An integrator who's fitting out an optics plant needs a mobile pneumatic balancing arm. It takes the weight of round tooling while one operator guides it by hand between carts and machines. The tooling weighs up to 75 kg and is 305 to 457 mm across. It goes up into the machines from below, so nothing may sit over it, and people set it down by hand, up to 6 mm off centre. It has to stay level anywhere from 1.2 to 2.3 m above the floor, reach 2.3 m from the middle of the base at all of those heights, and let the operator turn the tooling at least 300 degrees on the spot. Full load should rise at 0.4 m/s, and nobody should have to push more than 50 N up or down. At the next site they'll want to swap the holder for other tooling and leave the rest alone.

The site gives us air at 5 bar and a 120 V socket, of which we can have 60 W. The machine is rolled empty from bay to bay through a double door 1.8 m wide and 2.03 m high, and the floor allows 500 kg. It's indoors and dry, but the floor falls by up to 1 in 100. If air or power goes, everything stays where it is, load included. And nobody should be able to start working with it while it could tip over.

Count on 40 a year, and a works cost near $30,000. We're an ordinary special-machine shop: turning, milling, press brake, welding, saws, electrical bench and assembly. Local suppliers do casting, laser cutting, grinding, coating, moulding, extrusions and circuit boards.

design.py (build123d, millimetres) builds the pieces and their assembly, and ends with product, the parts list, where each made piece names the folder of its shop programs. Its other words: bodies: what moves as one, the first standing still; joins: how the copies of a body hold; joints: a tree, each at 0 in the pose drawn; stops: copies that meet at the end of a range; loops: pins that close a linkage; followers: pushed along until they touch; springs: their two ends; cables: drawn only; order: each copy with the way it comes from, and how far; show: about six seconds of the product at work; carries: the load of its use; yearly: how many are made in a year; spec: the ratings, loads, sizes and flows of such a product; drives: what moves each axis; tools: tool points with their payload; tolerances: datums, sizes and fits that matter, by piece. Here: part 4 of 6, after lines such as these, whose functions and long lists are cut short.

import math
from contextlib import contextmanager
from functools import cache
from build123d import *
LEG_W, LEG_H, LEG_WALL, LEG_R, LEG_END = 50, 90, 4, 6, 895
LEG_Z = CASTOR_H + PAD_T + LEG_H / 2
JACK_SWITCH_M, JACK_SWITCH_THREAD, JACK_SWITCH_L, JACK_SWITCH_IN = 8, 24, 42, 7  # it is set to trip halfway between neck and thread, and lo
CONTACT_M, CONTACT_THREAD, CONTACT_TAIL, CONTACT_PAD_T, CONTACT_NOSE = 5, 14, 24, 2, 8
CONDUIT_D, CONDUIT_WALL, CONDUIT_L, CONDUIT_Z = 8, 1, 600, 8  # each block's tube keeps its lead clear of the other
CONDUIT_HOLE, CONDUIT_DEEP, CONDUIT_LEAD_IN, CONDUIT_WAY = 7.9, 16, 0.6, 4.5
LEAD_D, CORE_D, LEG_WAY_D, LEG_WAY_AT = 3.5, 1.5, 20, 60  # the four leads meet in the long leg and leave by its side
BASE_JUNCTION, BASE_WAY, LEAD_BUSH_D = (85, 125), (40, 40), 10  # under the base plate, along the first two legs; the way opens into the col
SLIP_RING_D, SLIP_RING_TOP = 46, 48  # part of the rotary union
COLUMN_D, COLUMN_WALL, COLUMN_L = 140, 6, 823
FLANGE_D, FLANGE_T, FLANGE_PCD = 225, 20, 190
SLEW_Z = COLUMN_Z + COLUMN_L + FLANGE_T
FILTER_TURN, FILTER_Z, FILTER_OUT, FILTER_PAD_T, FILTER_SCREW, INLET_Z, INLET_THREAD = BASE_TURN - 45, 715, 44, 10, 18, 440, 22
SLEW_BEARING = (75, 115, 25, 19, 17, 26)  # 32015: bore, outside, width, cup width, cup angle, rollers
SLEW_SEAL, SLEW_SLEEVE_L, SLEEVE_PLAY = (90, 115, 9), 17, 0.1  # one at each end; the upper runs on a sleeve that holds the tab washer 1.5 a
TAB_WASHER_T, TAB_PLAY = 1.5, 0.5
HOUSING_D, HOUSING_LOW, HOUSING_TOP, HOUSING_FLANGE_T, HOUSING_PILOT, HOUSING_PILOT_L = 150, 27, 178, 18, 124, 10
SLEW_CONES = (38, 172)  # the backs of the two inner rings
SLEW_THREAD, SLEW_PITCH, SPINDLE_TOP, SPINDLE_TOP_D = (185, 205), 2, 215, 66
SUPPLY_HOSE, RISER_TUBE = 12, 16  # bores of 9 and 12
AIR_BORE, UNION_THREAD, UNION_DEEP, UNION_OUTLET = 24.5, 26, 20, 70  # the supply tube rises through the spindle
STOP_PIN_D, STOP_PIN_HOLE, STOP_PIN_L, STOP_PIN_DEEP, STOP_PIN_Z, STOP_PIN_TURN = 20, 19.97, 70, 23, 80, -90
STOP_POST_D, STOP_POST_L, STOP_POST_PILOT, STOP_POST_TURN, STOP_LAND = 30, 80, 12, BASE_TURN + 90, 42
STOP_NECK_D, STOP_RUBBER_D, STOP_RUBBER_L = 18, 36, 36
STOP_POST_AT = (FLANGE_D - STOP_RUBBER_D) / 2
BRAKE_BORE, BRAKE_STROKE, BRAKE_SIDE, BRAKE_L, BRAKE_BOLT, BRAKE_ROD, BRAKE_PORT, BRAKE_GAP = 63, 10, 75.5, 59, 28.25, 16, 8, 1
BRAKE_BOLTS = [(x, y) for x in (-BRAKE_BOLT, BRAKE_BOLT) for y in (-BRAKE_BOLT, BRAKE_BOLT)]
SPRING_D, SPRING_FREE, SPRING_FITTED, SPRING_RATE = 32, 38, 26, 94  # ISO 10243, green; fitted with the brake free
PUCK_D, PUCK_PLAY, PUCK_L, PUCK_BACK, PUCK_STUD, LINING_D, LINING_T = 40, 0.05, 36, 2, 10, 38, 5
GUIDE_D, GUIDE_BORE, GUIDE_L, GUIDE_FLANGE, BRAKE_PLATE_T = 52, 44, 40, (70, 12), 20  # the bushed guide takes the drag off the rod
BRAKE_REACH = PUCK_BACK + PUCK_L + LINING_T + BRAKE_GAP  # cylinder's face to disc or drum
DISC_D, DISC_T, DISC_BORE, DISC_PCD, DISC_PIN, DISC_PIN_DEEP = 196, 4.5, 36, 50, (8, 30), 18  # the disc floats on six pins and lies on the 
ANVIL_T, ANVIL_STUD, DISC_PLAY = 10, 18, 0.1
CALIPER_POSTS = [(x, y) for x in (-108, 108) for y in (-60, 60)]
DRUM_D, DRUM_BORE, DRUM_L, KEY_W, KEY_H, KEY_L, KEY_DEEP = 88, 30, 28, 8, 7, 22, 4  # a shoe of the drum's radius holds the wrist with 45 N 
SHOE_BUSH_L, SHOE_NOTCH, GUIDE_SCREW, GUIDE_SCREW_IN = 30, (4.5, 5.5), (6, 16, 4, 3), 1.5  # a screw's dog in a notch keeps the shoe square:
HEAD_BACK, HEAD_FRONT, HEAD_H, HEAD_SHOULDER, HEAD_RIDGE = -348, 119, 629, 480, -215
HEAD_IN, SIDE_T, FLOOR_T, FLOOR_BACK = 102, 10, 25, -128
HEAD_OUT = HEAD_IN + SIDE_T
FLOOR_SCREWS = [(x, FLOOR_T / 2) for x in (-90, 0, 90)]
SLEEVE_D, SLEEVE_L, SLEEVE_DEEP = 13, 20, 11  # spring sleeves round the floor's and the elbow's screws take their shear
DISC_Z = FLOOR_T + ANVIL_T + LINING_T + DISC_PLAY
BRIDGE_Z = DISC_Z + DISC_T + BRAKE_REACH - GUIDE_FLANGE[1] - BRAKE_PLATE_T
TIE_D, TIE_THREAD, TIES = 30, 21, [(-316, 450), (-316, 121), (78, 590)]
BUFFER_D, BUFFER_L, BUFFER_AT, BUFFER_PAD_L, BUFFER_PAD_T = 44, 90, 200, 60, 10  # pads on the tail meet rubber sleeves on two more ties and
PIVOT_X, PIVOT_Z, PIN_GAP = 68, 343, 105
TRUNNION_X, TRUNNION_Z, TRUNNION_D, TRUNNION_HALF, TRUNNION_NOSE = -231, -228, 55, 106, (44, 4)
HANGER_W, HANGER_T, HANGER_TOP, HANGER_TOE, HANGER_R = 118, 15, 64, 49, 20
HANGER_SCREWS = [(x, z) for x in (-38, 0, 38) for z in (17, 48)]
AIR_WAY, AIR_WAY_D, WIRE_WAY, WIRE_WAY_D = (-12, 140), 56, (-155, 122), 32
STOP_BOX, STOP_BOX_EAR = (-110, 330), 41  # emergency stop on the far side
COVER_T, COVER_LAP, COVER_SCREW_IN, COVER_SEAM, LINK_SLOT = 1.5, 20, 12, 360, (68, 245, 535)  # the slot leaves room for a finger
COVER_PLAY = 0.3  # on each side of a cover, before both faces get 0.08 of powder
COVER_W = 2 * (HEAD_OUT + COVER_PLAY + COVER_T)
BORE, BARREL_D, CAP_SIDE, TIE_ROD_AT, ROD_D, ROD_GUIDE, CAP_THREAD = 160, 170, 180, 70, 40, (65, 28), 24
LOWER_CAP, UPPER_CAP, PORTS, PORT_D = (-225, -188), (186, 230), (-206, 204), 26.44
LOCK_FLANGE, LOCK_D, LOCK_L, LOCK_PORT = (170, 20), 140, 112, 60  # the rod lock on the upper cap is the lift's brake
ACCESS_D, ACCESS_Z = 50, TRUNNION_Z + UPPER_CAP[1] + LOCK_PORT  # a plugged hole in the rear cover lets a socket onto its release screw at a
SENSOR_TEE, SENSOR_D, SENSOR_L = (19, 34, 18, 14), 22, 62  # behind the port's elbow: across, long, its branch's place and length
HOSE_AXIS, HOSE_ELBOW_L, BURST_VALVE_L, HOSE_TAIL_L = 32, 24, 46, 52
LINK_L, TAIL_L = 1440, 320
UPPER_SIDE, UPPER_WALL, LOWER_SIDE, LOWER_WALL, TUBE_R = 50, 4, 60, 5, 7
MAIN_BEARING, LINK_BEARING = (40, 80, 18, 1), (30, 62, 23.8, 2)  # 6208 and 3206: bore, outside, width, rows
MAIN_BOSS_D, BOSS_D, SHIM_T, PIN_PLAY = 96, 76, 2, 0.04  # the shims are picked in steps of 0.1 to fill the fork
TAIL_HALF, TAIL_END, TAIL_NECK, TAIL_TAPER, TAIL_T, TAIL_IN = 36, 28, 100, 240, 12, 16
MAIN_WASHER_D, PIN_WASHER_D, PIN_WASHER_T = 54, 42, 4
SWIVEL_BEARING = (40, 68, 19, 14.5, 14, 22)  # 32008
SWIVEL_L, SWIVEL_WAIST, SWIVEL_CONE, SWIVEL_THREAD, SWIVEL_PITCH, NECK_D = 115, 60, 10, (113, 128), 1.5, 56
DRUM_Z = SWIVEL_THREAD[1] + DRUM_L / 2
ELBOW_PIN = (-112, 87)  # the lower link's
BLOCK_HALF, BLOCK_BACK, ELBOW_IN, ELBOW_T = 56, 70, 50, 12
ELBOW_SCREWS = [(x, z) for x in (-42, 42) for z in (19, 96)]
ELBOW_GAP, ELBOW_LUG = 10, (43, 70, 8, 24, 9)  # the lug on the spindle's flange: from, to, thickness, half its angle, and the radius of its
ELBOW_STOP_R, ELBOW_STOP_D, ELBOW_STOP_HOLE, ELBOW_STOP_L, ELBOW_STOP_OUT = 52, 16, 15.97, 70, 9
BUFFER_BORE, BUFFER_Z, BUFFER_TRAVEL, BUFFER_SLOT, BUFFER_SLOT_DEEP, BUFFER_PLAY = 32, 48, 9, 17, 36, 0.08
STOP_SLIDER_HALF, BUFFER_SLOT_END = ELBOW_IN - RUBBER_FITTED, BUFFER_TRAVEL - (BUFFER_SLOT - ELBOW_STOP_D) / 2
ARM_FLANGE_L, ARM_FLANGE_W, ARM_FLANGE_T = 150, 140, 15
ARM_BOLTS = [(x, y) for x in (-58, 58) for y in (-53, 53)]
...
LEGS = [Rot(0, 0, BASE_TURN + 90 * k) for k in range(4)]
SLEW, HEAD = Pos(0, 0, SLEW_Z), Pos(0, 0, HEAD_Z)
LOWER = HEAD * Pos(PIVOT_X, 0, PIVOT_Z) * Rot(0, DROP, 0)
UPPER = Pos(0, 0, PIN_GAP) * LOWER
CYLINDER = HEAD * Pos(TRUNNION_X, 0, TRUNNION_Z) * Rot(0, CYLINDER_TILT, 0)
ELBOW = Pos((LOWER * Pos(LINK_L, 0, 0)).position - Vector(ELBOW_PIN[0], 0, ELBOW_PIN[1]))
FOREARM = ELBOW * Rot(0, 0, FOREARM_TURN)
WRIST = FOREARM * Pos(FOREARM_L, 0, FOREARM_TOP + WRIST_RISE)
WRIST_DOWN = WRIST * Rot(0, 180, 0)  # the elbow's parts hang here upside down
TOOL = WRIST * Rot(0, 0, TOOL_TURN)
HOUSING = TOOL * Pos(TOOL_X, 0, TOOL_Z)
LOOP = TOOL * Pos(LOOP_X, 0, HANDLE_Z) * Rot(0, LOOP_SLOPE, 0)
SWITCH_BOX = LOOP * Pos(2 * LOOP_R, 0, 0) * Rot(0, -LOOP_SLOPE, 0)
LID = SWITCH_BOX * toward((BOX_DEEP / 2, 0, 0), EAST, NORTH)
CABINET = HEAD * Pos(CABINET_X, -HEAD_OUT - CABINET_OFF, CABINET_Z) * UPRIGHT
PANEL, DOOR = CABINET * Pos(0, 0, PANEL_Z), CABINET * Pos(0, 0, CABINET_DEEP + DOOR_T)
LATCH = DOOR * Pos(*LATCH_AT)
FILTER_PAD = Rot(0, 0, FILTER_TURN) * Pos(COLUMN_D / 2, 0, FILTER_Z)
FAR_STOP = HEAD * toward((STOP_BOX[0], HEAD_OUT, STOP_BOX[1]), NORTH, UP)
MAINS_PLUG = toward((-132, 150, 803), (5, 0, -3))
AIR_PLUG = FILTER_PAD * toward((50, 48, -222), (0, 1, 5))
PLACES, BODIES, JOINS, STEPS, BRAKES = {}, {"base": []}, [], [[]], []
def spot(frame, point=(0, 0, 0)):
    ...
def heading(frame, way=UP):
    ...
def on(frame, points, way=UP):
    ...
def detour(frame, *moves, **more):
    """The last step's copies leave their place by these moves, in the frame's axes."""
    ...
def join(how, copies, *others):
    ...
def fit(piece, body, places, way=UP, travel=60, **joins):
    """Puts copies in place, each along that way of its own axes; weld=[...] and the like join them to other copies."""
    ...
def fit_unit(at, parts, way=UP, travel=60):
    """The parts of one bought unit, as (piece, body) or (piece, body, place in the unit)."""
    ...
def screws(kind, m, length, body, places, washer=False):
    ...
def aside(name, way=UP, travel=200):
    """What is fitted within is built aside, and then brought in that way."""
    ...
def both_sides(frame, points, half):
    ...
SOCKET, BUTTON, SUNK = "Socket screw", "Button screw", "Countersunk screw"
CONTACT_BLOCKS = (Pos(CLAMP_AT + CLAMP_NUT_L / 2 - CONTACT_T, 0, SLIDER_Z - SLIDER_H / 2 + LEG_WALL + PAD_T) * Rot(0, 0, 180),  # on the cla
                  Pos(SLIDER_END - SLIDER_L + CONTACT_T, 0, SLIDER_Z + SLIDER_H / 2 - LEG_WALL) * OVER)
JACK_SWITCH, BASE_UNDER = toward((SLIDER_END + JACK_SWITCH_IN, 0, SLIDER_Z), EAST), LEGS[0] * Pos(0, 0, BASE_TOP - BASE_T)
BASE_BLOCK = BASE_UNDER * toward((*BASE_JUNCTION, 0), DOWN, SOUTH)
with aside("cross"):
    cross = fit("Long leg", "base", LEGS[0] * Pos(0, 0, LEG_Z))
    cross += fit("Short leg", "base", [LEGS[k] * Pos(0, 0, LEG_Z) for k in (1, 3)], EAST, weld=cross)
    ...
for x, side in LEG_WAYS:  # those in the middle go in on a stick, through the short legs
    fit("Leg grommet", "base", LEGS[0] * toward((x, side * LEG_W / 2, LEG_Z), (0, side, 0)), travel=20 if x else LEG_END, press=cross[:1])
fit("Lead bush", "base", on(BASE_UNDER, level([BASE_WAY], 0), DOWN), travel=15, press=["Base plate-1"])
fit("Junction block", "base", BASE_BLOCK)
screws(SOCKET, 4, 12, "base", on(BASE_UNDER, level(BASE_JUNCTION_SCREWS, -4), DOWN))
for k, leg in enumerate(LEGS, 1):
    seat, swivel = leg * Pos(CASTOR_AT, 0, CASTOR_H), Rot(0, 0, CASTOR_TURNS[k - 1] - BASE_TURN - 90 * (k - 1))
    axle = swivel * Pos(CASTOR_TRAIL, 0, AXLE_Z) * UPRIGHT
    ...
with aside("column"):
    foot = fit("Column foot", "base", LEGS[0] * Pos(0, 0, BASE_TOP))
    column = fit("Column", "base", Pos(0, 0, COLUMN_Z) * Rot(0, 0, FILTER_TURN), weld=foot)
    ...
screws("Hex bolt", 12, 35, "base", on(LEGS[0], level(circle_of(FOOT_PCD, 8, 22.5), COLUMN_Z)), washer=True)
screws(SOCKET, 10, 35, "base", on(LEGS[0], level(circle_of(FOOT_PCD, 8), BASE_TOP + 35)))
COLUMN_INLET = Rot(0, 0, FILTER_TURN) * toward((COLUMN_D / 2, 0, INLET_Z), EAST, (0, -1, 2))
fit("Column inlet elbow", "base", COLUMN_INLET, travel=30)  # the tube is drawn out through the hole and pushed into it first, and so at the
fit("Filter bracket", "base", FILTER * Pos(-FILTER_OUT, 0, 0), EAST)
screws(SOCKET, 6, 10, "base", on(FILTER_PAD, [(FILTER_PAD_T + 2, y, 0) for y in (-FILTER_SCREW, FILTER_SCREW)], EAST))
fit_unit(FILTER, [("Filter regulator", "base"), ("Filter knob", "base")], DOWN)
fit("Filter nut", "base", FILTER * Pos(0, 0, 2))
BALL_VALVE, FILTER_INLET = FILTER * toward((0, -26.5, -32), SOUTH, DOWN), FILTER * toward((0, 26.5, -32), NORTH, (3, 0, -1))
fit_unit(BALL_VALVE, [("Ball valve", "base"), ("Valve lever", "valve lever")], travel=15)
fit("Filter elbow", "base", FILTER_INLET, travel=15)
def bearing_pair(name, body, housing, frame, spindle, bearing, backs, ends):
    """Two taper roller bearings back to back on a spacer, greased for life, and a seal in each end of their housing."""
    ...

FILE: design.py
def brake(name, body, at, rotor, outlets, fitting="Brake elbow", kind="puck"):
    """Cylinder, spring, lined puck or shoe and bushed guide are built on the bench, and screwed onto their plate as one. The wedge is too wide for that, and follows from the front."""
    pad, nose = name + " pad", at * Pos(0, 0, -PUCK_BACK - PUCK_L)
    ports = [at * toward((0, BRAKE_SIDE / 2, z), NORTH, way) for z, way in zip((BRAKE_PORT, BRAKE_L - BRAKE_PORT), outlets)]
    with aside(name + " brake", heading(at), 60):
        unit = fit_unit(at, [("Brake cylinder", body), ("Brake rod", pad)])
        spring = fit("Brake spring", body, at * Pos(0, 0, -SPRING_FITTED), DOWN)
        if kind == "puck":
            lining = fit("Brake lining", pad, nose * OVER, glue=fit("Brake puck", pad, nose, DOWN))
        elif kind == "shoe":
            lining = fit("Shoe lining", pad, nose, DOWN, glue=fit("Brake shoe", pad, nose, DOWN))
        with aside(name + " guide", heading(at, DOWN), 70):
            if kind == "shoe":
                fit("Shoe bush", body, at * OVER * Pos(0, 0, GUIDE_L - SHOE_BUSH_L), press=fit("Shoe guide", body, at * OVER))
            else:
                fit("Guide bush", body, at * OVER, press=fit("Brake guide", body, at * OVER))
        if kind == "shoe":  # with threadlocker
            fit("Guide screw", body, at * toward((0, GUIDE_FLANGE[0] / 2 - GUIDE_SCREW_IN, -GUIDE_FLANGE[1] / 2), NORTH), travel=25)
        fit(fitting, body, ports, travel=15)
    screws(SOCKET, 6, 90, body, on(at, level(BRAKE_BOLTS, BRAKE_L)))
    if kind == "wedge":
        with aside(name + " wedge", heading(at, DOWN), 60):
            lining = fit("Wedge lining", pad, [nose, nose * Rot(0, 0, 180)], NORTH, 30, glue=fit("Brake wedge", pad, nose))
    BRAKES.append({"name": name + " brake", "on": body, "pad": pad, "at": at, "unit": unit, "spring": spring[0], "rubs": [lining[0], rotor]})
    return ports


# Slew unit
SPINDLE, POST = SLEW * LEGS[0], SLEW * Pos(*polar(STOP_POST_AT, STOP_POST_TURN), FLANGE_T)
with aside("slew spindle", UP, 60):
    post = fit("Stop post", "base", POST, weld=fit("Slew flange", "base", SPINDLE))
    spindle = fit("Slew spindle", "base", SPINDLE, DOWN, 260)
    screws(SOCKET, 10, 35, "base", on(SPINDLE, level(SLEW_COLLAR_SCREWS, -FLANGE_T), DOWN))
    fit("Disc pin", "base", on(SPINDLE, level(DISC_PINS, SPINDLE_TOP - DISC_PIN_DEEP)), press=spindle)
screws(SOCKET, 12, 60, "base", on(SPINDLE, level(circle_of(FLANGE_PCD, 6), FLANGE_T)), washer=True)
for k in range(6):
    under = SPINDLE * Rot(0, 0, 60 * k) * Pos(FLANGE_PCD / 2, 0, -FLANGE_T) * OVER
    for piece, down in (("Washer M12", 0), ("Nut M12", WASHERS[12][2])):
        fit(piece, "base", under * Pos(0, 0, down))
        detour(under, (0, 0, 25), (200, 0, 0))
fit("Stop rubber", "base", POST * Pos(0, 0, STOP_POST_L - STOP_RUBBER_L), press=post)
with aside("slew housing", UP, 220):
    housing = fit("Slew housing", "head", SLEW)
    fit("Slew stop pin", "head", SLEW * toward((0, STOP_PIN_DEEP - HOUSING_D / 2, STOP_PIN_Z), SOUTH), press=housing)
    bearing_pair("Slew", "head", housing, SLEW, "base", SLEW_BEARING, SLEW_CONES, (HOUSING_LOW, HOUSING_TOP + HOUSING_PILOT_L))
    fit("Head floor", "head", HEAD)
    screws(SOCKET, 12, 40, "head", on(HEAD, level(circle_of(FLANGE_PCD, 6), -HOUSING_FLANGE_T), DOWN), washer=True)
fit("Slew seal sleeve", "base", SLEW * Pos(0, 0, SLEW_CONES[1]))
fit("Slew tab washer", "base", SPINDLE * Pos(0, 0, SLEW_CONES[1] + SLEW_SLEEVE_L))
fit("Slew lock nut", "base", SLEW * Pos(0, 0, SLEW_CONES[1] + SLEW_SLEEVE_L + TAB_WASHER_T))
for anvil in on(HEAD, level(CALIPERS, FLOOR_T + ANVIL_T)):
    fit("Brake lining", "head", anvil, glue=fit("Brake anvil", "head", anvil * OVER, DOWN))
disc = fit("Brake disc", "base", HEAD * LEGS[0] * Pos(0, 0, DISC_Z))
UNION = SLEW * Pos(0, 0, SPINDLE_TOP) * Rot(0, 0, -90)
fit_unit(UNION, [("Union stem", "base"), ("Union body", "head")])
fit("Caliper post", "head", on(HEAD, level(CALIPER_POSTS, FLOOR_T)))
fit("Caliper bridge", "head", HEAD * Pos(0, 0, BRIDGE_Z), travel=90)
screws(SOCKET, 8, 70, "head", on(HEAD, level(CALIPER_POSTS, BRIDGE_Z + BRAKE_PLATE_T)))
SLEW_PORTS = [brake(f"slew {k}", "head", HEAD * Pos(*at, DISC_Z + DISC_T + BRAKE_REACH) * Rot(0, 0, turn), disc[0], (EAST, EAST), fitting)
              for k, at, turn, fitting in zip((1, 2, 3), CALIPERS, (180, 180, 0), ("Brake tee", "Brake tee", "Brake elbow"))]

# Head, links and cylinder, built up on the far side plate
PIVOTS = [(PIVOT_X, PIVOT_Z), (PIVOT_X, PIVOT_Z + PIN_GAP)]
ELBOW_PIVOTS = [ELBOW_PIN, (ELBOW_PIN[0], ELBOW_PIN[1] + PIN_GAP)]


def facing(frame, points, side, half):
    return on(frame, [(x, side * half, z) for x, z in points], (0, side, 0))


def sleeved_screws(body, frame, points, side, inner, outer, into):
    fit("Shear sleeve", body, facing(frame, points, side, inner - SLEEVE_DEEP + 0.5), travel=30, press=[into])
    screws(SOCKET, 10, 40, body, facing(frame, points, side, outer), washer=True)


def head_wall(side):
    at = HEAD * Pos(0, HEAD_OUT if side > 0 else -HEAD_IN, 0) * UPRIGHT
    with aside(f"head wall {side + 2}", (0, side, 0), 60):
        wall = fit("Head side", "head", at)
        for piece, way in (("Head air grommet", AIR_WAY), ("Head wire grommet", WIRE_WAY)):
            fit(piece, "head", at * Pos(*way), travel=20, snap=wall)
    sleeved_screws("head", HEAD, FLOOR_SCREWS, side, HEAD_IN, HEAD_OUT, "Head floor-1")


def hang(side):
    at = HEAD * Pos(TRUNNION_X, side * HEAD_OUT, TRUNNION_Z) * Rot(0, 0, 90 + 90 * side) * UPRIGHT
    with aside(f"hanger {side + 2}", (0, side, 0), 40):
        fit("Trunnion bush", "head", at, DOWN, press=fit("Hanger", "head", at))
    screws(SOCKET, 10, 30, "head", facing(HEAD, [(TRUNNION_X + x, z) for x, z in HANGER_SCREWS], side, HEAD_OUT + HANGER_T), washer=True)


def pin_end(washer, body, places):
    """These screws, and the pucks in their rods, go in with threadlocker."""
    fit(washer, body, places, travel=20)
    screws(SOCKET, 10, 20, body, [at * Pos(0, 0, PIN_WASHER_T) for at in places])


def pin(name, body, frame, at):
    return fit(name, body, facing(frame, [at], -1, -pin_size(name)[1] / 2), travel=2 * PINS[name][1] + 10)


def link(name, frame, head_boss, head_bearing):
    """A MIG-welded link with its four bearings."""
    body = name.lower()
    tube = fit(name, body, frame)
    bosses = fit(head_boss, body, frame * UPRIGHT, WEST, weld=tube) + fit("Elbow boss", body, frame * Pos(LINK_L, 0, 0) * UPRIGHT, EAST, weld=tube)
    if name == "Lower link":
        cheeks = fit("Tail cheek", body, [frame * Pos(0, y, 0) * UPRIGHT for y in (-TAIL_IN, TAIL_IN + TAIL_T)], WEST, weld=bosses[:1])
        fit("Buffer pad", body, [frame * turn * Pos(-BUFFER_AT, 0, TAIL_HALF) for turn in (Pos(), OVER)], weld=cheeks)
    for seat, x, half, kind, holder in zip(bosses, (0, LINK_L), (HEAD_IN, ELBOW_IN), (head_bearing, "Link bearing"), ("head", "elbow")):
        width = (MAIN_BEARING if kind == "Main bearing" else LINK_BEARING)[2]
        fit(seat.split()[0] + " spacer", holder, facing(frame, [(x, 0)], -1, SHIM_T + width - half), travel=2 * half)
        fixed, _ = [fit_unit(at, [(kind + " outer", body), (kind + " inner", holder)], travel=40) for at in both_sides(frame, [(x, 0)], half - SHIM_T - width)]
        join("press", fixed[:1], seat)


def head_shims(side):
    for shim, at in zip(("Main shim", "Link shim"), facing(HEAD, PIVOTS, side, HEAD_IN - SHIM_T)):
        fit(shim, "head", at, (0, 0, -side), 240 if side > 0 else 20)


head_wall(1)
hang(1)
ties = fit("Head tie", "head", facing(HEAD, TIES + BUFFERS, -1, -HEAD_IN))
screws(SOCKET, 10, 30, "head", facing(HEAD, TIES + BUFFERS, 1, HEAD_OUT), washer=True)
for tie, at in zip(ties[-2:], facing(HEAD, BUFFERS, -1, -BUFFER_L / 2)):
    fit("Lift buffer", "head", at, travel=160, press=[tie])
pin("Main pin", "head", HEAD, PIVOTS[0])
pin("Upper pin", "head", HEAD, PIVOTS[1])
for washer, at in zip(("Main washer", "Pin washer"), facing(HEAD, PIVOTS, 1, HEAD_OUT)):
    pin_end(washer, "head", [at])
head_shims(1)
HOSE_ELBOW, ROD_LOCK = CYLINDER * toward((-CAP_SIDE / 2, 0, PORTS[1]), WEST, DOWN), CYLINDER * Pos(0, 0, UPPER_CAP[1])
BURST_VALVE, LOCK_ELBOW = HOSE_ELBOW * toward((HOSE_ELBOW_L, 0, HOSE_AXIS), EAST, NORTH), ROD_LOCK * toward((0, -LOCK_D / 2, LOCK_PORT), SOUTH, EAST)
HOSE_TAIL, PORT_TEE = BURST_VALVE * Pos(0, 0, BURST_VALVE_L), HOSE_ELBOW * toward((-3, -16, HOSE_AXIS), SOUTH, EAST)
SENSOR = PORT_TEE * toward((SENSOR_TEE[3], 0, SENSOR_TEE[2]), EAST, NORTH)

with aside("lift", SOUTH, 300):
    link("Lower link", LOWER, "Main boss", "Main bearing")
    with aside("cylinder", heading(CYLINDER, DOWN), 120):
        fit_unit(CYLINDER, [("Lift cylinder", "cylinder"), ("Cylinder trunnion", "cylinder"), ("Piston rod", "rod")])
        fit("Rod lock", "cylinder", ROD_LOCK, travel=480)
        screws(SOCKET, 16, 40, "cylinder", on(ROD_LOCK, level(TIE_RODS, LOCK_FLANGE[1])))
        fit("Brake elbow", "cylinder", LOCK_ELBOW, travel=15)
        fit("Rod nut", "rod", CYLINDER * Pos(0, 0, ROD_TIP))
        fit_unit(CYLINDER * Pos(0, 0, EYE_AT), [("Rod end body", "rod"), ("Rod end ball", "lower link")])
        fit("Hose elbow", "cylinder", HOSE_ELBOW, travel=25)
        fit("Burst valve", "cylinder", BURST_VALVE, travel=25)
        fit("Hose tail", "cylinder", HOSE_TAIL, travel=25)
        fit("Sensor tee", "cylinder", PORT_TEE, travel=20)
        fit("Bleed valve", "cylinder", PORT_TEE * Pos(0, 0, SENSOR_TEE[1]), travel=20)
        fit("Pressure sensor", "cylinder", SENSOR, travel=20)
        fit("Silencer", "cylinder", CYLINDER * toward((-CAP_SIDE / 2, 0, PORTS[0]), WEST), travel=25)
    pin("Tail pin", "lower link", HEAD, TAIL_PIN)
    pin_end("Pin washer", "lower link", both_sides(HEAD, [TAIL_PIN], TAIL_IN + TAIL_T))
with aside("upper link", SOUTH, 300):
    link("Upper link", UPPER, "Upper boss", "Link bearing")
head_shims(-1)
head_wall(-1)
screws(SOCKET, 10, 30, "head", facing(HEAD, TIES + BUFFERS, -1, HEAD_OUT), washer=True)
for washer, at in zip(("Main washer", "Pin washer"), facing(HEAD, PIVOTS, -1, HEAD_OUT)):
    pin_end(washer, "head", [at])
hang(-1)


def swivel_top(frame, body, drum):
    """Seal sleeve, lock nut and brake drum, on the end of an elbow or wrist spindle."""
    fit("Swivel seal sleeve", body, frame * Pos(0, 0, SWIVEL_CONES[1]))
    fit("Swivel tab washer", body, frame * Pos(0, 0, SWIVEL_L))
    fit("Swivel lock nut", body, frame * Pos(0, 0, SWIVEL_L + TAB_WASHER_T))
    fit("Key", body, frame * toward((DRUM_BORE / 2 - KEY_DEEP, 0, DRUM_Z), EAST, UP), travel=10)
    fit(drum, body, frame * Pos(0, 0, SWIVEL_THREAD[1]), travel=40)
    pin_end("Pin washer", body, [frame * Pos(0, 0, SWIVEL_THREAD[1] + DRUM_L)])


# Elbow
BRAKE_PLATE, DRUM_BRAKE = toward((BLOCK_HALF, 0, 0), EAST, NORTH), toward((DRUM_D / 2 + BRAKE_REACH, 0, DRUM_Z), EAST, NORTH)
ELBOW_BUFFER = ELBOW * Pos(-ELBOW_STOP_R, 0, BUFFER_Z) * UPRIGHT
with aside("elbow", NORTH, 150):
    block = fit("Elbow block", "elbow", ELBOW)
    bearing_pair("Swivel", "elbow", block, ELBOW, "forearm", SWIVEL_BEARING, SWIVEL_CONES, (0, SWIVEL_L))
    slider = fit("Stop slider", "elbow buffer", ELBOW_BUFFER, travel=90)
    fit("Elbow stop pin", "elbow buffer", ELBOW * Pos(-ELBOW_STOP_R, 0, -ELBOW_STOP_OUT), DOWN, 80, press=slider)
    fit("Elbow stop rubber", "elbow buffer", [ELBOW_BUFFER * turn * Pos(0, 0, STOP_SLIDER_HALF) for turn in (OVER, Pos())], travel=40, press=slider)
    with aside("elbow spindle", DOWN):
        fit("Elbow lug", "forearm", FOREARM * Pos(0, 0, -ELBOW_GAP), weld=fit("Spindle flange", "forearm", FOREARM * Pos(0, 0, COLLAR_TOP)))
        fit("Elbow spindle", "forearm", FOREARM, DOWN, 200)
        screws(SUNK, 8, 25, "forearm", on(FOREARM, level(ARM_COLLAR_SCREWS, COLLAR_END), DOWN))
        fit("Elbow seal sleeve", "forearm", FOREARM, travel=180)
    swivel_top(FOREARM, "forearm", "Elbow drum")
    with aside("elbow brake plate", EAST, 80):
        fit("Elbow brake plate", "elbow", ELBOW * BRAKE_PLATE)
        ELBOW_PORTS = brake("elbow", "elbow", ELBOW * DRUM_BRAKE * Pos(0, 0, WEDGE_R - SHOE_R), "Elbow drum-1", ((-1, 0, -5), (-2, 0, -3)), kind="wedge")
    screws(SOCKET, 10, 40, "elbow", on(ELBOW * BRAKE_PLATE, level(BRAKE_PLATE_SCREWS, ELBOW_BRAKE_T)))  # tightened with the brake on, which centres the wedge
    with aside("hood", UP, 130):
        hood = ELBOW * Pos(BLOCK_HALF, 0, HOOD_ENDS[1]) * OVER
        fit("Hood cheek", "elbow", hood * Pos(0, COVER_T - HOOD_W / 2, 0) * UPRIGHT, weld=fit("Brake hood", "elbow", hood))
    screws(BUTTON, 4, 8, "elbow", both_sides(ELBOW, [(BLOCK_HALF + HOOD_SCREW_AT, z) for z in HOOD_SCREWS], HOOD_W / 2))
    fit("Elbow plate", "elbow", ELBOW * Pos(0, ELBOW_IN + ELBOW_T, 0) * UPRIGHT, DOWN)
    sleeved_screws("elbow", ELBOW, ELBOW_SCREWS, 1, ELBOW_IN, ELBOW_IN + ELBOW_T, block[0])
    for at in ELBOW_PIVOTS:
        pin("Elbow pin", "elbow", ELBOW, at)
    pin_end("Pin washer", "elbow", facing(ELBOW, ELBOW_PIVOTS, 1, ELBOW_IN + ELBOW_T))
    fit("Link shim", "elbow", facing(ELBOW, ELBOW_PIVOTS, 1, ELBOW_IN - SHIM_T), DOWN, 130)
fit("Link shim", "elbow", facing(ELBOW, ELBOW_PIVOTS, -1, ELBOW_IN - SHIM_T), travel=20)
fit("Elbow plate", "elbow", ELBOW * Pos(0, -ELBOW_IN, 0) * UPRIGHT)
sleeved_screws("elbow", ELBOW, ELBOW_SCREWS, -1, ELBOW_IN, ELBOW_IN + ELBOW_T, block[0])
pin_end("Pin washer", "elbow", facing(ELBOW, ELBOW_PIVOTS, -1, ELBOW_IN + ELBOW_T))

# Forearm, MIG-welded, and wrist
ARM_TUBE = FOREARM * Pos(0, 0, FOREARM_TOP - FOREARM_SIDE / 2)
with aside("forearm", DOWN, 40):
    arm = fit("Forearm", "forearm", ARM_TUBE)
    flange = fit("Forearm flange", "forearm", FOREARM * Pos(0, 0, FOREARM_TOP), weld=arm)
    fit("Forearm rib", "forearm", FOREARM * Pos(ARM_FLANGE_L / 2, FOREARM_RIB[1] / 2, FOREARM_TOP) * UPRIGHT, NORTH, weld=arm + flange)
    wrist = fit("Wrist boss", "forearm", WRIST_DOWN, WEST, weld=arm)
    fit("Wrist stop pin", "forearm", WRIST * Pos(-WRIST_PIN_AT, 0, -WRIST_RISE), weld=arm)
    fit("Wrist brake plate", "forearm", WRIST_DOWN * BRAKE_PLATE, NORTH, weld=arm)
    fit("Guard bar", "forearm", WRIST_DOWN * toward((GUARD_BAR[0] - GUARD_BAR[1] / 2, 0, UNDER_FOREARM), EAST, NORTH), NORTH, weld=arm)
    fit("Tube plug", "forearm", ARM_TUBE * toward((FOREARM_ENDS[0], 0, 0), WEST, UP), press=arm)
    bearing_pair("Swivel", "forearm", wrist, WRIST_DOWN, "tool", SWIVEL_BEARING, SWIVEL_CONES, (0, SWIVEL_L))
screws(SOCKET, 10, 30, "forearm", on(FOREARM, level(ARM_BOLTS, FOREARM_TOP), DOWN))
with aside("tool post"):  # its flange is faced square to the spindle after welding
    spindle = fit("Wrist spindle", "tool", TOOL * OVER)
    post = fit("Tool post", "tool", TOOL * Pos(0, 0, WRIST_NECK) * Rot(0, -90, 0), EAST, weld=spindle)
    fit("Post flange", "tool", TOOL * Pos(0, 0, TOOL_Z - POST_FLANGE_T), weld=post)
    fit("Wrist stop stud", "tool", TOOL * toward((BOLT_SEAT - BOLT_THREAD + 2, 0, WRIST_BOLT_Z), EAST))
    fit("Thin nut M12", "tool", TOOL * toward((BOLT_SEAT, 0, WRIST_BOLT_Z), EAST, NORTH), travel=80)
swivel_top(TOOL * OVER, "tool", "Wrist drum")
WRIST_PORTS = brake("wrist", "forearm", WRIST_DOWN * DRUM_BRAKE, "Wrist drum-1", ((-1, 0, 2), (-1, 0, 2)), kind="shoe")
fit("Wrist guard", "forearm", WRIST_DOWN * Pos(0, 0, UNDER_FOREARM + GUARD_DOWN), travel=130)
screws(BUTTON, 5, 10, "forearm", both_sides(WRIST_DOWN, [(x, UNDER_FOREARM + GUARD_SCREW_DOWN) for x in GUARD_SCREWS], GUARD_R + COVER_PLAY + COVER_T))

# Tool: the platen stands on the weighing cell, the handle hangs on two more
HALVES = [HOUSING, HOUSING * Rot(0, 0, 180)]
CELL_Z, PLATEN = TOOL_BASE_T + CELL_SPACER[1], TOOL * Pos(0, 0, CARRIER_Z + CARRIER_T)
HAND_CELLS = [TOOL * Pos(TOOL_X, side * HANDLE_Y, BRACKET_Z - HAND_CELL - HAND_CELL_PADS[1]) for side in (-1, 1)]
TOOL_GLAND = TOOL * Pos(*LOOM_WAY, TOOL_Z) * OVER
with aside("tool", UP, 60):
    base = fit("Tool base", "tool", TOOL * Pos(0, 0, TOOL_Z))
    walls = fit("Tool side", "tool", [half * Pos(0, -TOOL_IN, 0) * UPRIGHT for half in HALVES], weld=base)
    fit("Tool tie", "tool", [half * toward((TOOL_L / 2 - TOOL_SIDE_T, 0, TOOL_TIE_Z), EAST, NORTH) for half in HALVES], weld=walls)
    fit("Tool gland", "tool", TOOL_GLAND, travel=30)
    fit("Junction block", "tool", TOOL * Pos(*JUNCTION_AT, TOOL_Z + TOOL_BASE_T), travel=140)
    screws(SOCKET, 4, 12, "tool", on(TOOL, level(JUNCTION_SCREWS, TOOL_Z + TOOL_BASE_T + 4)))
    fit("Cell spacer", "tool", HALVES[1] * Pos(0, 0, TOOL_BASE_T), travel=140)
    fit("Weighing cell", "tool", HOUSING * Pos(0, 0, CELL_Z), travel=110)
    screws(SUNK, 8, 60, "tool", on(TOOL, level(CELL_FIXED, TOOL_Z), DOWN))
    guards = [half * Pos(x, TOOL_IN + TOOL_SIDE_T / 2, TOOL_H) for half in HALVES for x in OVERLOAD_AT]
    fit("Thin nut M6", "tool", guards, travel=20)
    screws("Hex bolt", 6, 16, "tool", [at * Pos(0, 0, CARRIER_Z - TOOL_Z - TOOL_H - OVERLOAD_GAP - HEX_HEAD[6][1]) for at in guards])
    fit("Cell spacer", "tool", HOUSING * Pos(0, 0, CELL_Z + CELL_H))
    fit("Platen carrier", "tool", TOOL * Pos(0, 0, CARRIER_Z))
    screws(SUNK, 8, 65, "tool", on(PLATEN, level(CELL_LIVE, 0)))
for side in (-1, 1):
    screws(SOCKET, 8, 25, "tool", on(TOOL, [(x, y, TOOL_Z - POST_FLANGE_T) for x, y in POST_BOLTS if side * y > 0], DOWN))
    detour(TOOL, (0, 0, -30), (0, 250 * side, 0))
for half, cell in zip(HALVES[::-1], HAND_CELLS):
    bracket = half * Pos(0, TOOL_IN + TOOL_SIDE_T, BRACKET_Z - TOOL_Z)
    fit("Cell bracket", "tool", bracket, NORTH)
    screws(SOCKET, 6, 20, "tool", on(bracket, [(x, BRACKET_T, BRACKET_SCREW_Z) for x in BRACKET_SCREWS], NORTH))
    fit("Handle cell", "tool", cell, DOWN)
    screws(SOCKET, 6, 25, "tool", on(cell, [(x, 0, HAND_CELL + HAND_CELL_PADS[1] + BRACKET_T) for x in HAND_CELL_BOLTS]))
with aside("handle", heading(TOOL, EAST), 300):
    loop = fit("Handle loop", "tool", LOOP)
    for side in (-1, 1):
        bar = fit("Handle bar", "tool", TOOL * Pos(0, side * HANDLE_Y, HANDLE_Z), WEST, weld=loop)
        fit("Handle plate", "tool", TOOL * Pos(0, side * HANDLE_Y, HANDLE_Z + BAR_SIDE / 2), weld=bar)
    ends = fit("Switch box end", "tool", SWITCH_BOX * Pos(0, BOX_W / 2, 0) * UPRIGHT, UP, 30, weld=loop)
    ends += fit("Switch box end", "tool", SWITCH_BOX * Pos(0, BOX_END_T - BOX_W / 2, 0) * UPRIGHT, DOWN, 30, weld=loop)
    fit("Switch box", "tool", LID * Pos(0, 0, -BOX_DEEP), DOWN, 80, weld=ends)
fit("Lead bush", "tool", LOOP * toward((-LOOP_D / 2, LOOP_WIRE, 0), WEST), travel=15, press=loop)
fit("Loop bush", "tool", LOOP * toward((2 * LOOP_R, LOOP_END, 0), SOUTH), press=loop)
detour(SWITCH_BOX, (0, -12, 0), (80, 0, 0))
screws(SOCKET, 6, 25, "tool", [cell * toward((-x, 0, -HAND_CELL_PADS[0] - HANDLE_PLATE[3]), DOWN) for cell in HAND_CELLS for x in HAND_CELL_BOLTS])
with aside("lid", heading(LID), 40):
    fit("Switch lid", "tool", LID)
    fit("Brake switch", "tool", LID, DOWN)
    fit("Switch nut", "tool", LID * Pos(0, 0, BOX_T))
screws(BUTTON, 4, 8, "tool", on(LID, level(LID_SCREWS, BOX_T)))
for half in HALVES:  # the covers go on when the leads are in the junction block
    cover = half * toward((TOOL_L / 2 + COVER_T, 0, 0), WEST, UP)
    fit("Tool cover", "tool", cover, DOWN)
    screws(BUTTON, 4, 8, "tool", on(cover, [(TOOL_TIE_Z, y, 0) for y in TOOL_COVER_SCREWS] + [(TOOL_BASE_T / 2, 0, 0)], DOWN))
fit("Dowel", "tool", on(PLATEN, level(PLATEN_DOWELS, -CARRIER_T + 4)), press=["Platen carrier-1"])
fit("Platen", "tool", PLATEN)
screws(SUNK, 10, 35, "tool", on(PLATEN, level(PLATEN_SCREWS, PLATEN_T)))
for turn in ARM_TURNS:
    arm = PLATEN * Rot(0, 0, turn) * Pos(0, 0, PLATEN_T - ARM_DEEP)
    fit("Platen arm", "tool", arm)
    screws(SOCKET, 6, 16, "tool", on(arm, [(r, 0, ARM_H - ARM_SLOT[1]) for r in ARM_SCREWS]))
    fit("Platen lip", "tool", arm * toward((TOOLING_D / 2, 0, 0), EAST, NORTH))
    screws(BUTTON, 5, 20, "tool", on(arm, [(TOOLING_D / 2 + LIP_T, y, ARM_H / 2) for y in (-LIP_SCREW, LIP_SCREW)], EAST))

# Covers and cabinet
for name in reversed(COVERS):
    cover = HEAD * cover_place(name)
    fit(name, "head", cover, DOWN, 40)
    if "front" in name:  # they slide over the links from above and from below
        detour(HEAD, (0, 0, 300 if "Upper" in name else -300), (150, 0, 0))
    screws(BUTTON, 5, 10, "head", both_sides(cover, [(s, COVER_SCREW_IN) for s in COVERS[name][3]], COVER_W / 2))
fit("Access plug", "head", HEAD * toward((HEAD_BACK - 2 * COVER_T, 0, ACCESS_Z), EAST), DOWN, 20, snap=["Rear cover-1"])
fit_unit(FAR_STOP, [("Stop box", "head"), ("Stop button", "head")])
screws(SOCKET, 4, 12, "head", on(FAR_STOP, [(0, y, 4) for y in (-STOP_BOX_EAR, STOP_BOX_EAR)]))
HINGES = [CABINET * toward((HINGE[0], end * CABINET_H / 2, HINGE[1]), (0, end, 0)) for end in (-1, 1)]
GLAND, MAINS_INLET = CABINET * toward((CABINET_W / 2, *GLAND_AT), EAST), CABINET * toward((INLET_AT[0], CABINET_H / 2, INLET_AT[1]), NORTH)
EARTHS = [CABINET * toward((CABINET_EARTH[0], CABINET_H / 2 - CABINET_T, CABINET_EARTH[1]), SOUTH, EAST), DOOR * Pos(*DOOR_EARTH, -DOOR_T) * OVER]


def earth_lug(body, at):
    fit("Earth lock washer", body, at, travel=15)
    fit("Earth lug", body, at * Pos(0, EARTH_LUG / 2, 0.5), travel=15)


def earth_stud(body, at, sheet):
    fit("Earth stud", body, at, travel=15, weld=sheet)
    earth_lug(body, at * Pos(0, 0, 1))
    fit("Nut M4", body, at * Pos(0, 0, 2.3), travel=15)


with aside("cabinet", SOUTH, 60):
    tray = fit("Cabinet", "head", CABINET)
    fit("Cabinet spacer", "head", on(CABINET, level(CABINET_SCREWS, -CABINET_OFF)), DOWN, weld=tray)
    fit("Plate boss", "head", on(CABINET, level(PANEL_SCREWS, CABINET_T)), travel=150, weld=tray)
    earth_stud("head", EARTHS[0], tray)
    fit("Hinge boss", "head", [at * Pos(0, 0, -CABINET_T) * OVER for at in HINGES], weld=tray)
    rim = fit("Cabinet rim", "head", CABINET * Pos(0, 0, CABINET_DEEP), weld=tray)
    fit("Door stop", "head", CABINET * Pos(-DOOR_W / 2 - 4, LATCH_AT[1], CABINET_DEEP - DOOR_STOP[2]), EAST, weld=rim)
    fit("Air way grommet", "head", CABINET * Pos(*CABINET_WAYS[0][0]), snap=tray)
    fit("Cord gland", "head", CABINET * Pos(*CABINET_WAYS[1][0], CABINET_T), travel=150)
    fit("Gland nut", "head", CABINET * Pos(*CABINET_WAYS[1][0]) * OVER, travel=20)
    fit("Loom gland", "head", GLAND)
    fit("Gland nut", "head", GLAND * Pos(0, 0, -CABINET_T) * OVER, travel=20)
    fit("Mains inlet", "head", MAINS_INLET)
    fit("Inlet nut", "head", MAINS_INLET * Pos(0, 0, -CABINET_T) * OVER, travel=30)
screws(SOCKET, 8, 30, "head", on(CABINET, level(CABINET_SCREWS, CABINET_T)), washer=True)
RAIL, BOARD = PANEL * Pos(*RAIL_AT), PANEL * Pos(*BOARD_AT, BOARD_OFF)
with aside("back plate", SOUTH, 180):
    plate = fit("Back plate", "head", PANEL * Pos(0, 0, -PANEL_T))
    fit("Back plate grommet", "head", PANEL * Pos(*CABINET_WAYS[0][0], -PANEL_T), snap=plate)
    earth_lug("head", PANEL * Pos(*EARTH_STUD))
    with aside("rail", SOUTH, 30):
        rail = fit("Mounting rail", "head", RAIL)
        for name, (along, *_) in MODULES.items():
            fit(name, "head", RAIL * Pos(along, 0, 0), snap=rail)
    screws(BUTTON, 4, 6, "head", on(PANEL, level(RAIL_SCREWS, 1) + [(*EARTH_STUD, 1.3)]))
    for name, (places, *_) in AIR_UNITS.items():
        fit(name, "head", on(PANEL, level(places, 0)))
        screws(SOCKET, 4, 8, "head", on(PANEL, level(unit_screws(name), 4)))
    fit("Board post", "head", on(PANEL, level(BOARD_POSTS, 0)))
    fit("Controller board", "head", BOARD)
    screws(SOCKET, 3, 6, "head", on(BOARD, level(BOARD_HOLES, BOARD_T)))
screws(SOCKET, 8, 16, "head", on(PANEL, level(PANEL_SCREWS, 0)))
with aside("door", SOUTH, 80):
    earth_stud("door", EARTHS[1], fit("Door", "door", DOOR * OVER))
    fit_unit(DOOR * Pos(*LAMP_AT), [("Pilot lamp", "door"), ("Lamp lens", "door")])
    fit("Lamp nut", "door", DOOR * Pos(*LAMP_AT, -DOOR_T) * OVER)
    fit_unit(LATCH, [("Latch body", "door"), ("Latch handle", "latch")])
    fit("Latch nut", "door", LATCH * Pos(0, 0, -DOOR_T) * OVER)
fit("Hinge screw", "head", HINGES, travel=40)

DOOR_AJAR = {copy: [0, -250, 0] for copy in BODIES["door"] + BODIES["latch"]}
fit("Latch tongue", "latch", LATCH * Pos(0, 0, -LATCH_REACH - 3))
detour(LATCH, (0, 0, -10), (60, 0, 0), (0, 0, 120), aside=DOOR_AJAR)
screws(BUTTON, 4, 8, "latch", [LATCH * Pos(0, 0, -LATCH_REACH - 3) * OVER])
detour(LATCH, (0, 0, -15), (60, 0, 0), (0, 0, 120), aside=DOOR_AJAR)
join("press", fit_unit(MAINS_INLET, [("Drop connector", "head"), ("Drop clamp", "head")])[:1], "Mains inlet-1")  # it twists and locks
BRANCH = [ELBOW * Pos(BRANCH_TIES[0], -ELBOW_IN - ELBOW_T, BRANCH_SLOPE[0]) * UPRIGHT * Rot(0, 0, BRANCH_SLOPE[1]) * Pos(x - BRANCH_TIES[0], 0, 0) for x in BRANCH_TIES]
for piece, body, anchors in (("Loom anchor", "upper link", [UPPER * Pos(x, 0, UPPER_SIDE / 2) for x in LINK_ANCHORS]),
                             ("Loom anchor", "forearm", [FOREARM * Pos(x, 0, FOREARM_TOP) for x in FOREARM_ANCHORS]), ("Branch anchor", "elbow", BRANCH[:1])):
    fit(piece, body, anchors)
    screws(SUNK, 5, 10, body, [at * Pos(x, 0, TIE_PAD_T + TIE_T) for at in anchors for x in ANCHOR_SCREWS])
fit("Loom tie", "upper link", [UPPER * Pos(x, 0, UPPER_SIDE / 2) for x in LINK_TIES[1:-1]], glue=["Upper link-1"])
fit("Loom tie", "forearm", [FOREARM * Pos(x, 0, FOREARM_TOP) for x in FOREARM_TIES[1:-1]], glue=["Forearm-1"])
fit("Branch tie", "elbow", BRANCH[1:], glue=["Elbow plate-2"])
fit("Mains plug", "plug", MAINS_PLUG, NORTH, 200)
fit("Air plug", "base", AIR_PLUG, EAST, 200)


BLACK_LEAD, GREY_LEAD, BLUE_TUBE, EARTH_WIRE = "black rubber", "grey plastic", "#2f6fd0 plastic", "#5fae3a plastic"
BRAKE_TUBES = ("#2f8f5b plastic", "white plastic")
CABLES = []


def where(frame, point):
    return (frame * Pos(*point)).position


def mouth(body, frame, point, way):
    """A station of a cable where its direction is given."""
    return [(body, where(frame, point), Vector(heading(frame, way)))]


def draped(body, frame, *points):
    return [(body, where(frame, p), None) for p in points]


def laid(body, frame, r, *corners):
    """Straight runs between the corners, joined by bends of radius r."""
    points = [where(frame, p) for p in corners]
    ways = [(b - a).normalized() for a, b in zip(points, points[1:])]
    path = [(body, points[0], ways[0])]
    for p, before, after in zip(points[1:], ways, ways[1:]):
        cut = r * math.tan(math.radians(before.get_angle(after)) / 2)
        path += [(body, p - before * cut, before), (body, p + after * cut, after)]
    return path + [(body, points[-1], ways[-1])]


def smooth(path):
    return [(body, p, way or ((p - path[k - 1][1]).normalized() + (path[k + 1][1] - p).normalized()).normalized()) for k, (body, p, way) in enumerate(path)]


def cable(d, finish, *parts):
    path = smooth([station for part in parts for station in part])
    path = [s for s, before in zip(path, [None, *path]) if not before or (s[1] - before[1]).length > 1.5]
    CABLES.append({"d": d, "finish": finish, "through": [[body, [round(v, 1) for v in p], [round(v, 3) for v in way]] for body, p, way in path]})


def arch(d, start, end, over):
    """In the cabinet a lead rises from its terminal, crosses at that height and comes down on the other."""
    return laid("head", PANEL, 3.1 * d, start, (*start[:2], over), (*end[:2], over), end)


def pole(name, k):
    x, y, z = poles(name)[k]
    return RAIL_AT[0] + MODULES[name][0] + x, RAIL_AT[1] + y, z


def port(name, k, copy=0):
    places, width, _, depth = AIR_UNITS[name]
    side, along, _ = AIR_PORTS[name][k]
    return places[copy][0] + side * (width / 2 + PORT_OUT), places[copy][1] + along, depth / 2 + PORT_UP


def coil(name):
    return *AIR_UNITS[name][0][0], AIR_UNITS[name][3] + AIR_TOPS[name][-1][1]


def outlet(k):
    (a, b), depth = AIR_UNITS["Air manifold"][0][0], AIR_UNITS["Air manifold"][3]
    return a + MANIFOLD_OUTLETS[k], b, depth


def plug(name):
    return BOARD_AT[0] + BOARD_PLUGS[name][0], BOARD_AT[1] + BOARD_PLUGS[name][1], BOARD_OFF + BOARD_T + 7


def hole(k, a, b, beyond):
    """A place in the air way (0) or the wire way (1), so far beyond the head's near wall."""
    return CABINET_WAYS[k][0][0] + a, CABINET_WAYS[k][0][1] + b, -PANEL_Z - CABINET_OFF - SIDE_T - beyond


def into_elbow(body, at, tube):
    return mouth(body, at, (tube + 14, 0, tube + 7), WEST)


def brake_tubes(body, end, ports, ways):
    """Two tubes leave a sleeve for a brake cylinder: green frees the brake, white adds to its spring."""
    for finish, at, way, side in zip(BRAKE_TUBES, ports, ways, (-2, 2)):
        cable(4, finish, [(body, end[0][1] + Vector(0, 0, side), end[0][2])], way, into_elbow(body, at, 4))


# Air: 0.5 MPa from the shop's line through filter, ball valve, column and rotary union to the manifold. The empty arm balances at 0.18 MPa, the loaded one at 0.36.
# Lifting the rated load at full speed draws 580 L/min. Plug, hose, valve, riser and union then lose 23 kPa and the filter regulator 30, which leaves 0.45 MPa at the manifold.
# The first regulator, set just under the empty balance, and the electro-pneumatic regulator, which the second one feeds and so limits, meet at a shuttle valve:
# the higher pilots the booster, which fills and vents the cylinder's rod side through the blocking valve. If the hose fails, the burst valve at the port shuts.
# The brake valve's green line frees the five brakes and the rod lock; without power or air their springs set all six, so the machine also rolls and parks locked.
# Without mains a load is let down by the bleed valve, with the brake valve held over by hand or the lock's release screw turned in through the rear cover; shut, the ball valve vents all else.
# The brake valve's two outlets are teed to three pairs of tubes and the rod lock's; each pair is drawn as its sleeve
cable(SUPPLY_HOSE, BLACK_LEAD, mouth("base", AIR_PLUG, (0, 0, 10), DOWN),
      draped("base", FILTER_PAD, (44, 26, -280), (26, -12, -322), (50, -20, -370), (118, 22, -392), (189, 60, -345), (202, 77, -225), (150, 62, -108)), into_elbow("base", FILTER_INLET, SUPPLY_HOSE))
cable(SUPPLY_HOSE, BLACK_LEAD, mouth("base", BALL_VALVE, (84, 0, 20), EAST), into_elbow("base", COLUMN_INLET, SUPPLY_HOSE))
cable(RISER_TUBE, BLUE_TUBE, laid("base", Rot(0, 0, FILTER_TURN), 3.1 * RISER_TUBE, (COLUMN_D / 2 - 16, 0, INLET_Z), (0, 0, INLET_Z), (0, 0, SLEW_Z + SPINDLE_TOP)))
cable(RISER_TUBE, BLUE_TUBE, arch(RISER_TUBE, port("Air manifold", 0), hole(0, 12, -11, 0), 112), mouth("head", UNION, (30, 0, UNION_OUTLET), WEST))
cable(12, BLUE_TUBE, arch(12, port("Air manifold", 1), port("Booster", 1), 97))
cable(12, BLUE_TUBE, arch(12, port("Booster", 0), port("Blocking valve", 0), 82))
for start, end, over in [(outlet(0), port("Pressure switch", 0), 56), (outlet(1), port("Brake valve", 0), 98), (outlet(2), port("Balance regulator", 0), 80),
                         (outlet(3), port("Balance regulator", 0, 1), 105), (port("Balance regulator", 1), port("Booster", 2), 96),
                         (port("Balance regulator", 1, 1), port("Pressure controller", 0), 96), (port("Pressure controller", 1), port("Booster", 3), 104)]:
    cable(6, BLUE_TUBE, arch(6, start, end, over))
HOSE_LOOP = [(-20, 170, 128), (-30, 196, 50), (-62, 190, -125), (-135, 184, -240), (-250, 170, -275), (-338, 96, -274), (-350, 20, -224)]
cable(20, BLACK_LEAD, arch(20, port("Blocking valve", 1), hole(0, -8, 9, HEAD_IN + HEAD_OUT + 6), 102),
      draped("head", HEAD, *HOSE_LOOP[:4]), draped("cylinder", HEAD, *HOSE_LOOP[4:]), mouth("cylinder", HOSE_TAIL, (0, 0, HOSE_TAIL_L), DOWN))
BEHIND_HOSE = HEAD * Pos(0, 13, 0)  # the pressure sensor's lead runs with the hose
cable(4, BLACK_LEAD, arch(4, plug("lift pressure"), hole(0, 11, 12, HEAD_IN + HEAD_OUT + 6), 108), draped("head", HEAD, (-6, 172, 132)), draped("head", BEHIND_HOSE, *HOSE_LOOP[1:4]),
      draped("cylinder", BEHIND_HOSE, *HOSE_LOOP[4:]), mouth("cylinder", SENSOR, (0, 0, SENSOR_L), DOWN))
SLEW_PAIR = arch(STRAND_D, port("Brake valve", 3), hole(0, -12, -14, 6), 110)
cable(STRAND_D, BLACK_LEAD, SLEW_PAIR)
for finish, side, (rear, far, near) in zip(BRAKE_TUBES, (-2, 2), zip(*SLEW_PORTS)):  # each line runs on from caliper to caliper
    (x0, y0, z), (x1, y1, _), (x2, y2, _) = (spot(HEAD.inverse() * at, (0, 0, 11)) for at in (rear, far, near))
    x, y, start = spot(HEAD.inverse() * Pos(SLEW_PAIR[-1][1]))
    low = min(z, 132)  # under the lift hose
    cable(4, finish, laid("head", HEAD, 12.5, (x, y, start + side), (x, -76, start + side), (x0 - 32, -76, z), (x0 - 32, y0, z), (x0 - 18, y0, z)))
    cable(4, finish, laid("head", HEAD, 12.5, (x0 + 18, y0, z), (-33, y0, z), (-33, 21, low), (5, 21, low), (20, y1, z), (x1 - 18, y1, z)))
    cable(4, finish, laid("head", HEAD, 12.5, (x1 + 18, y1, z), (x1 + 33, y1, z), (x2 + 33, y2, z), (x2 + 18, y2, z)))
cable(4, BRAKE_TUBES[0], arch(4, port("Brake valve", 4), hole(0, -1, -20, 4), 101), draped("head", HEAD, (-32, -80, 112), (-110, -86, 96)), into_elbow("cylinder", LOCK_ELBOW, 4))

# Mains: floor cord and overhead inlet, selector, breaker, power supply. Both earth cores go straight to the terminal row, and from there a wire each
# to cabinet, door and back plate; the cabinet's four screws bond the head.
CORD_END, CORD_IN = (-94, 40, 114), hole(1, CORD_HOLES[0][0], 0, HEAD_IN + HEAD_OUT + 6)
cable(9, BLACK_LEAD, laid("head", PANEL, 28, CORD_END, (*CORD_IN[:2], CORD_END[2]), CORD_IN),
      draped("head", HEAD, (-162, 152, 98), (-185, 158, -60), (-240, 160, -330), (-215, 162, -455), (-130, 164, -465), (-72, 164, -400), (-100, 160, -318), (-175, 156, -280),
             (-245, 152, -345), (-225, 150, -450), (-140, 150, -488), (-84, 152, -470), (-62, 152, -402), (-92, 150, -326), (-150, 148, -282), (-222, 148, -320), (-228, 148, -420)),
      mouth("plug", MAINS_PLUG, (0, 0, 10), UP))
cable(9, BLACK_LEAD, mouth("head", MAINS_INLET, (0, 0, 120), UP), mouth("head", MAINS_INLET, (0, 0, 260), UP))
for k, finish in enumerate(("black plastic", "white plastic")):
    core = pole("Mains selector", k)
    cable(3, finish, laid("head", PANEL, 10, (CORD_END[0] + 3 * k - 2, *CORD_END[1:]), (*core[:2], CORD_END[2]), core))
    cable(3, finish, mouth("head", MAINS_INLET, (12 * k - 6, 0, -22), DOWN), draped("head", PANEL, (-76 + 9 * k, 182, 62)), mouth("head", PANEL, pole("Mains selector", 6 + k), (0, -1, -1)))
    cable(3, finish, arch(3, pole("Mains selector", 2 + k), pole("Breaker", k), 64 + 4 * k))
    cable(3, finish, arch(3, pole("Breaker", 2 + k), pole("Power supply", 4 + k), 64 + 4 * k))
    cable(3, ("red plastic", "#2f6fd0 plastic")[k], arch(3, pole("Power supply", 6 + k), pole("Terminal row", 8 + k), 80 + 4 * k))
cable(3, EARTH_WIRE, mouth("head", MAINS_INLET, (0, 8, -22), DOWN), draped("head", PANEL, (-52, 188, 50), (60, 188, 52), (98, 172, 50)), mouth("head", PANEL, pole("Terminal row", 15), DOWN))
CORD_EARTH, SHELL_EARTH = pole("Terminal row", 6), pole("Terminal row", 14)
cable(3, EARTH_WIRE, laid("head", PANEL, 10, (CORD_END[0] + 1, CORD_END[1], CORD_END[2] + 2), (CORD_END[0], 66, 116), (60, 66, 116), (*CORD_EARTH[:2], 116), CORD_EARTH))
cable(3, EARTH_WIRE, arch(3, pole("Terminal row", 7), (EARTH_STUD[0], EARTH_STUD[1] + EARTH_LUG, 6), 42))
cable(3, EARTH_WIRE, laid("head", PANEL, 10, SHELL_EARTH, *[(SHELL_EARTH[0], b, CABINET_EARTH[1] + EARTH_LUG - PANEL_Z) for b in (SHELL_EARTH[1], 190)]), mouth("head", EARTHS[0], (0, EARTH_LUG, 7), DOWN))
cable(3, EARTH_WIRE, mouth("head", PANEL, pole("Terminal row", 13), UP), draped("head", PANEL, (96, 158, 62), (128, 150, 74), (150, 128, 66), (136, 108, 58)),
      draped("door", PANEL, (110, 110, 80)), mouth("door", EARTHS[1], (0, EARTH_LUG, 7), DOWN))

# 24 V: leads of two to four cores, each drawn to the first of its terminals
for start, end, over in [(pole("Terminal row", 0), plug("supply"), 77), (pole("Terminal row", 3), pole("Stop relay", 2), 94),
                         (coil("Pressure controller"), plug("controller"), 98), (coil("Brake valve"), plug("brake valve"), 90),
                         (coil("Blocking valve"), plug("blocking valve"), 90), (coil("Pressure switch"), plug("pressure switch"), 60)]:
    cable(5, GREY_LEAD, arch(5, start, end, over))
cable(5, GREY_LEAD, laid("head", PANEL, 15.5, pole("Stop relay", 0), (*pole("Stop relay", 0)[:2], 94), (pole("Stop relay", 0)[0], 58, 94), (*plug("stop")[:2], 94), plug("stop")))
cable(5, GREY_LEAD, arch(5, pole("Stop relay", 1), hole(1, CORD_HOLES[1][0], 0, HEAD_IN + HEAD_OUT + 6), 108),
      draped("head", HEAD, (-146, 138, 145), (-120, 138, 230)), mouth("head", FAR_STOP, (-44, 0, 24), EAST))
cable(4, GREY_LEAD, mouth("head", PANEL, plug("lamp"), UP), draped("head", PANEL, (-50, 66, 70), (40, 70, 100), (120, 90, 70)),
      draped("door", PANEL, (125, 100, 105), (60, 84, 100), (22, 80, 70)), mouth("door", DOOR, (*LAMP_AT, -42), UP))

# Outrigger loop, 2 x 0.25 mm2: from each jack's switch to its slider's pads, and from the pins that they meet to the junction block under the base plate, which puts
# the four legs in series; from there up the column, beside the riser, to the union's slip ring; and from that to the terminal row. The legs' leads go in behind draw wires.
def block_lead(body, at, *onward):
    """Two cores leave the tails of a block's contacts, and run as one lead through its conduit."""
    start = (-CONTACT_TAIL, 0, CONDUIT_Z)
    for finish, z, side in zip(("red plastic", "white plastic"), CONTACT_HEIGHTS, (1, -1)):
        back, low = -CONTACT_TAIL - 9 + 2 * side, CONDUIT_Z + side * CORE_D / 2
        cable(CORE_D, finish, laid(body, at, 3.1 * CORE_D, (-CONTACT_TAIL, 0, z), (back, 0, z), (back, 0, low), (-CONTACT_TAIL, 0, low)))
    cable(LEAD_D, GREY_LEAD, mouth(body, at, start, EAST), mouth(body, at, (CONDUIT_L - CONDUIT_DEEP, 0, CONDUIT_Z), EAST), *onward)


def base_entry(k):
    return mouth("base", BASE_BLOCK, (JUNCTION_SIDE / 2, 17.5 - 7 * k, 14), WEST)


for k, (leg, (across, up, beside, pole_number)) in enumerate(zip(LEGS, ((2, -2, 0, 4), (-2, 2, 4, 1), (-2, -2, 0, 2), (2, 2, -4, 3))), 1):
    block_lead(f"leg {k}", leg * CONTACT_BLOCKS[1], mouth(f"leg {k}", leg * JACK_SWITCH, (0, 0, -JACK_SWITCH_L), UP))
    x, y, z = spot(LEGS[0].inverse() * leg * CONTACT_BLOCKS[0], (CONDUIT_L - CONDUIT_DEEP, 0, CONDUIT_Z))
    out, high = LEG_WAY_AT + across, LEG_Z + up
    rise = [(0.85 * x, 0.85 * y, z)] + ([(0.55 * x, 0.55 * y, high)] if k > 1 else []) + ([(0, beside, high)] if beside else [])
    block_lead("base", leg * CONTACT_BLOCKS[0], laid("base", LEGS[0], 3.1 * LEAD_D, (x, y, z), *rise, (out, beside, high), (out, LEG_W, high)), base_entry(pole_number))
STEM_LEAD = (RISER_TUBE + AIR_BORE) / 4
cable(LEAD_D, GREY_LEAD, [s for z in (SPINDLE_TOP - 16, -2 * FLANGE_T) for s in mouth("base", SPINDLE, (*polar(STEM_LEAD, 45), z), DOWN)],
      laid("base", BASE_UNDER, 3.1 * LEAD_D, (*BASE_WAY, 100), (*BASE_WAY, -20), (BASE_WAY[0], BASE_WAY[1] + 20, -20)), base_entry(0))
RING_WAY, RING_OVER, RING_ENTRY = (20, 4), 102, polar(SLIP_RING_D / 2 - 3, -45)  # in the air way, over the back plate, and on top of the slip ring
RING_START, RING_END, RING_X, RING_Z = pole("Terminal row", 4), hole(0, *RING_WAY, 6), AIR_WAY[0] + RING_WAY[0], AIR_WAY[1] + RING_WAY[1]

cable(LEAD_D, GREY_LEAD, laid("head", PANEL, 3.1 * LEAD_D, RING_START, *[(a, b, RING_OVER) for a, b in (RING_START[:2], (100, -30), RING_END[:2])], RING_END),
      laid("head", HEAD, 3.1 * LEAD_D, (RING_X, -HEAD_IN / 2, RING_Z), (RING_X, -32, RING_Z), (*RING_ENTRY, RING_Z), (*RING_ENTRY, SPINDLE_TOP - HOUSING_TOP + SLIP_RING_TOP)))

# The loom: screened cables to the weighing cell and the handle, and a pair of tubes each to the elbow's and the wrist's brake.
ON_LINK, ON_FOREARM = UPPER_SIDE / 2 + LOOM_UP, FOREARM_TOP + LOOM_UP
LOOM = (mouth("head", GLAND, (0, 0, -11), UP) + mouth("head", GLAND, (0, 0, 28), UP) + draped("head", HEAD, (146, -195, 142), (178, -175, 85), (202, -150, -11), (248, -125, -76), (305, -102, -82), (352, -82, -30))
              + draped("upper link", UPPER, (446, -62, -155), (372, -54, -64), (336, -48, 8), (358, -12, 47))
              + [s for x in (LINK_TIES[0], LINK_TIES[-1]) for s in mouth("upper link", UPPER, (x, 0, ON_LINK), EAST)]
              + draped("upper link", UPPER, (1170, -18, 42), (1218, -50, 14), (1270, -54, -43)))
HANG = draped("elbow", ELBOW, (-276, -58, 126), (-290, -72, 3), (-302, -95, -123), (-288, -122, -206), (-238, -150, -234), (-178, -180, -188))
ALONG = (draped("forearm", FOREARM, (235, -98, -92), (252, -64, -32), (286, -14, -20))
         + [s for x in (FOREARM_TIES[0], FOREARM_TIES[-1]) for s in mouth("forearm", FOREARM, (x, 0, ON_FOREARM), EAST)])
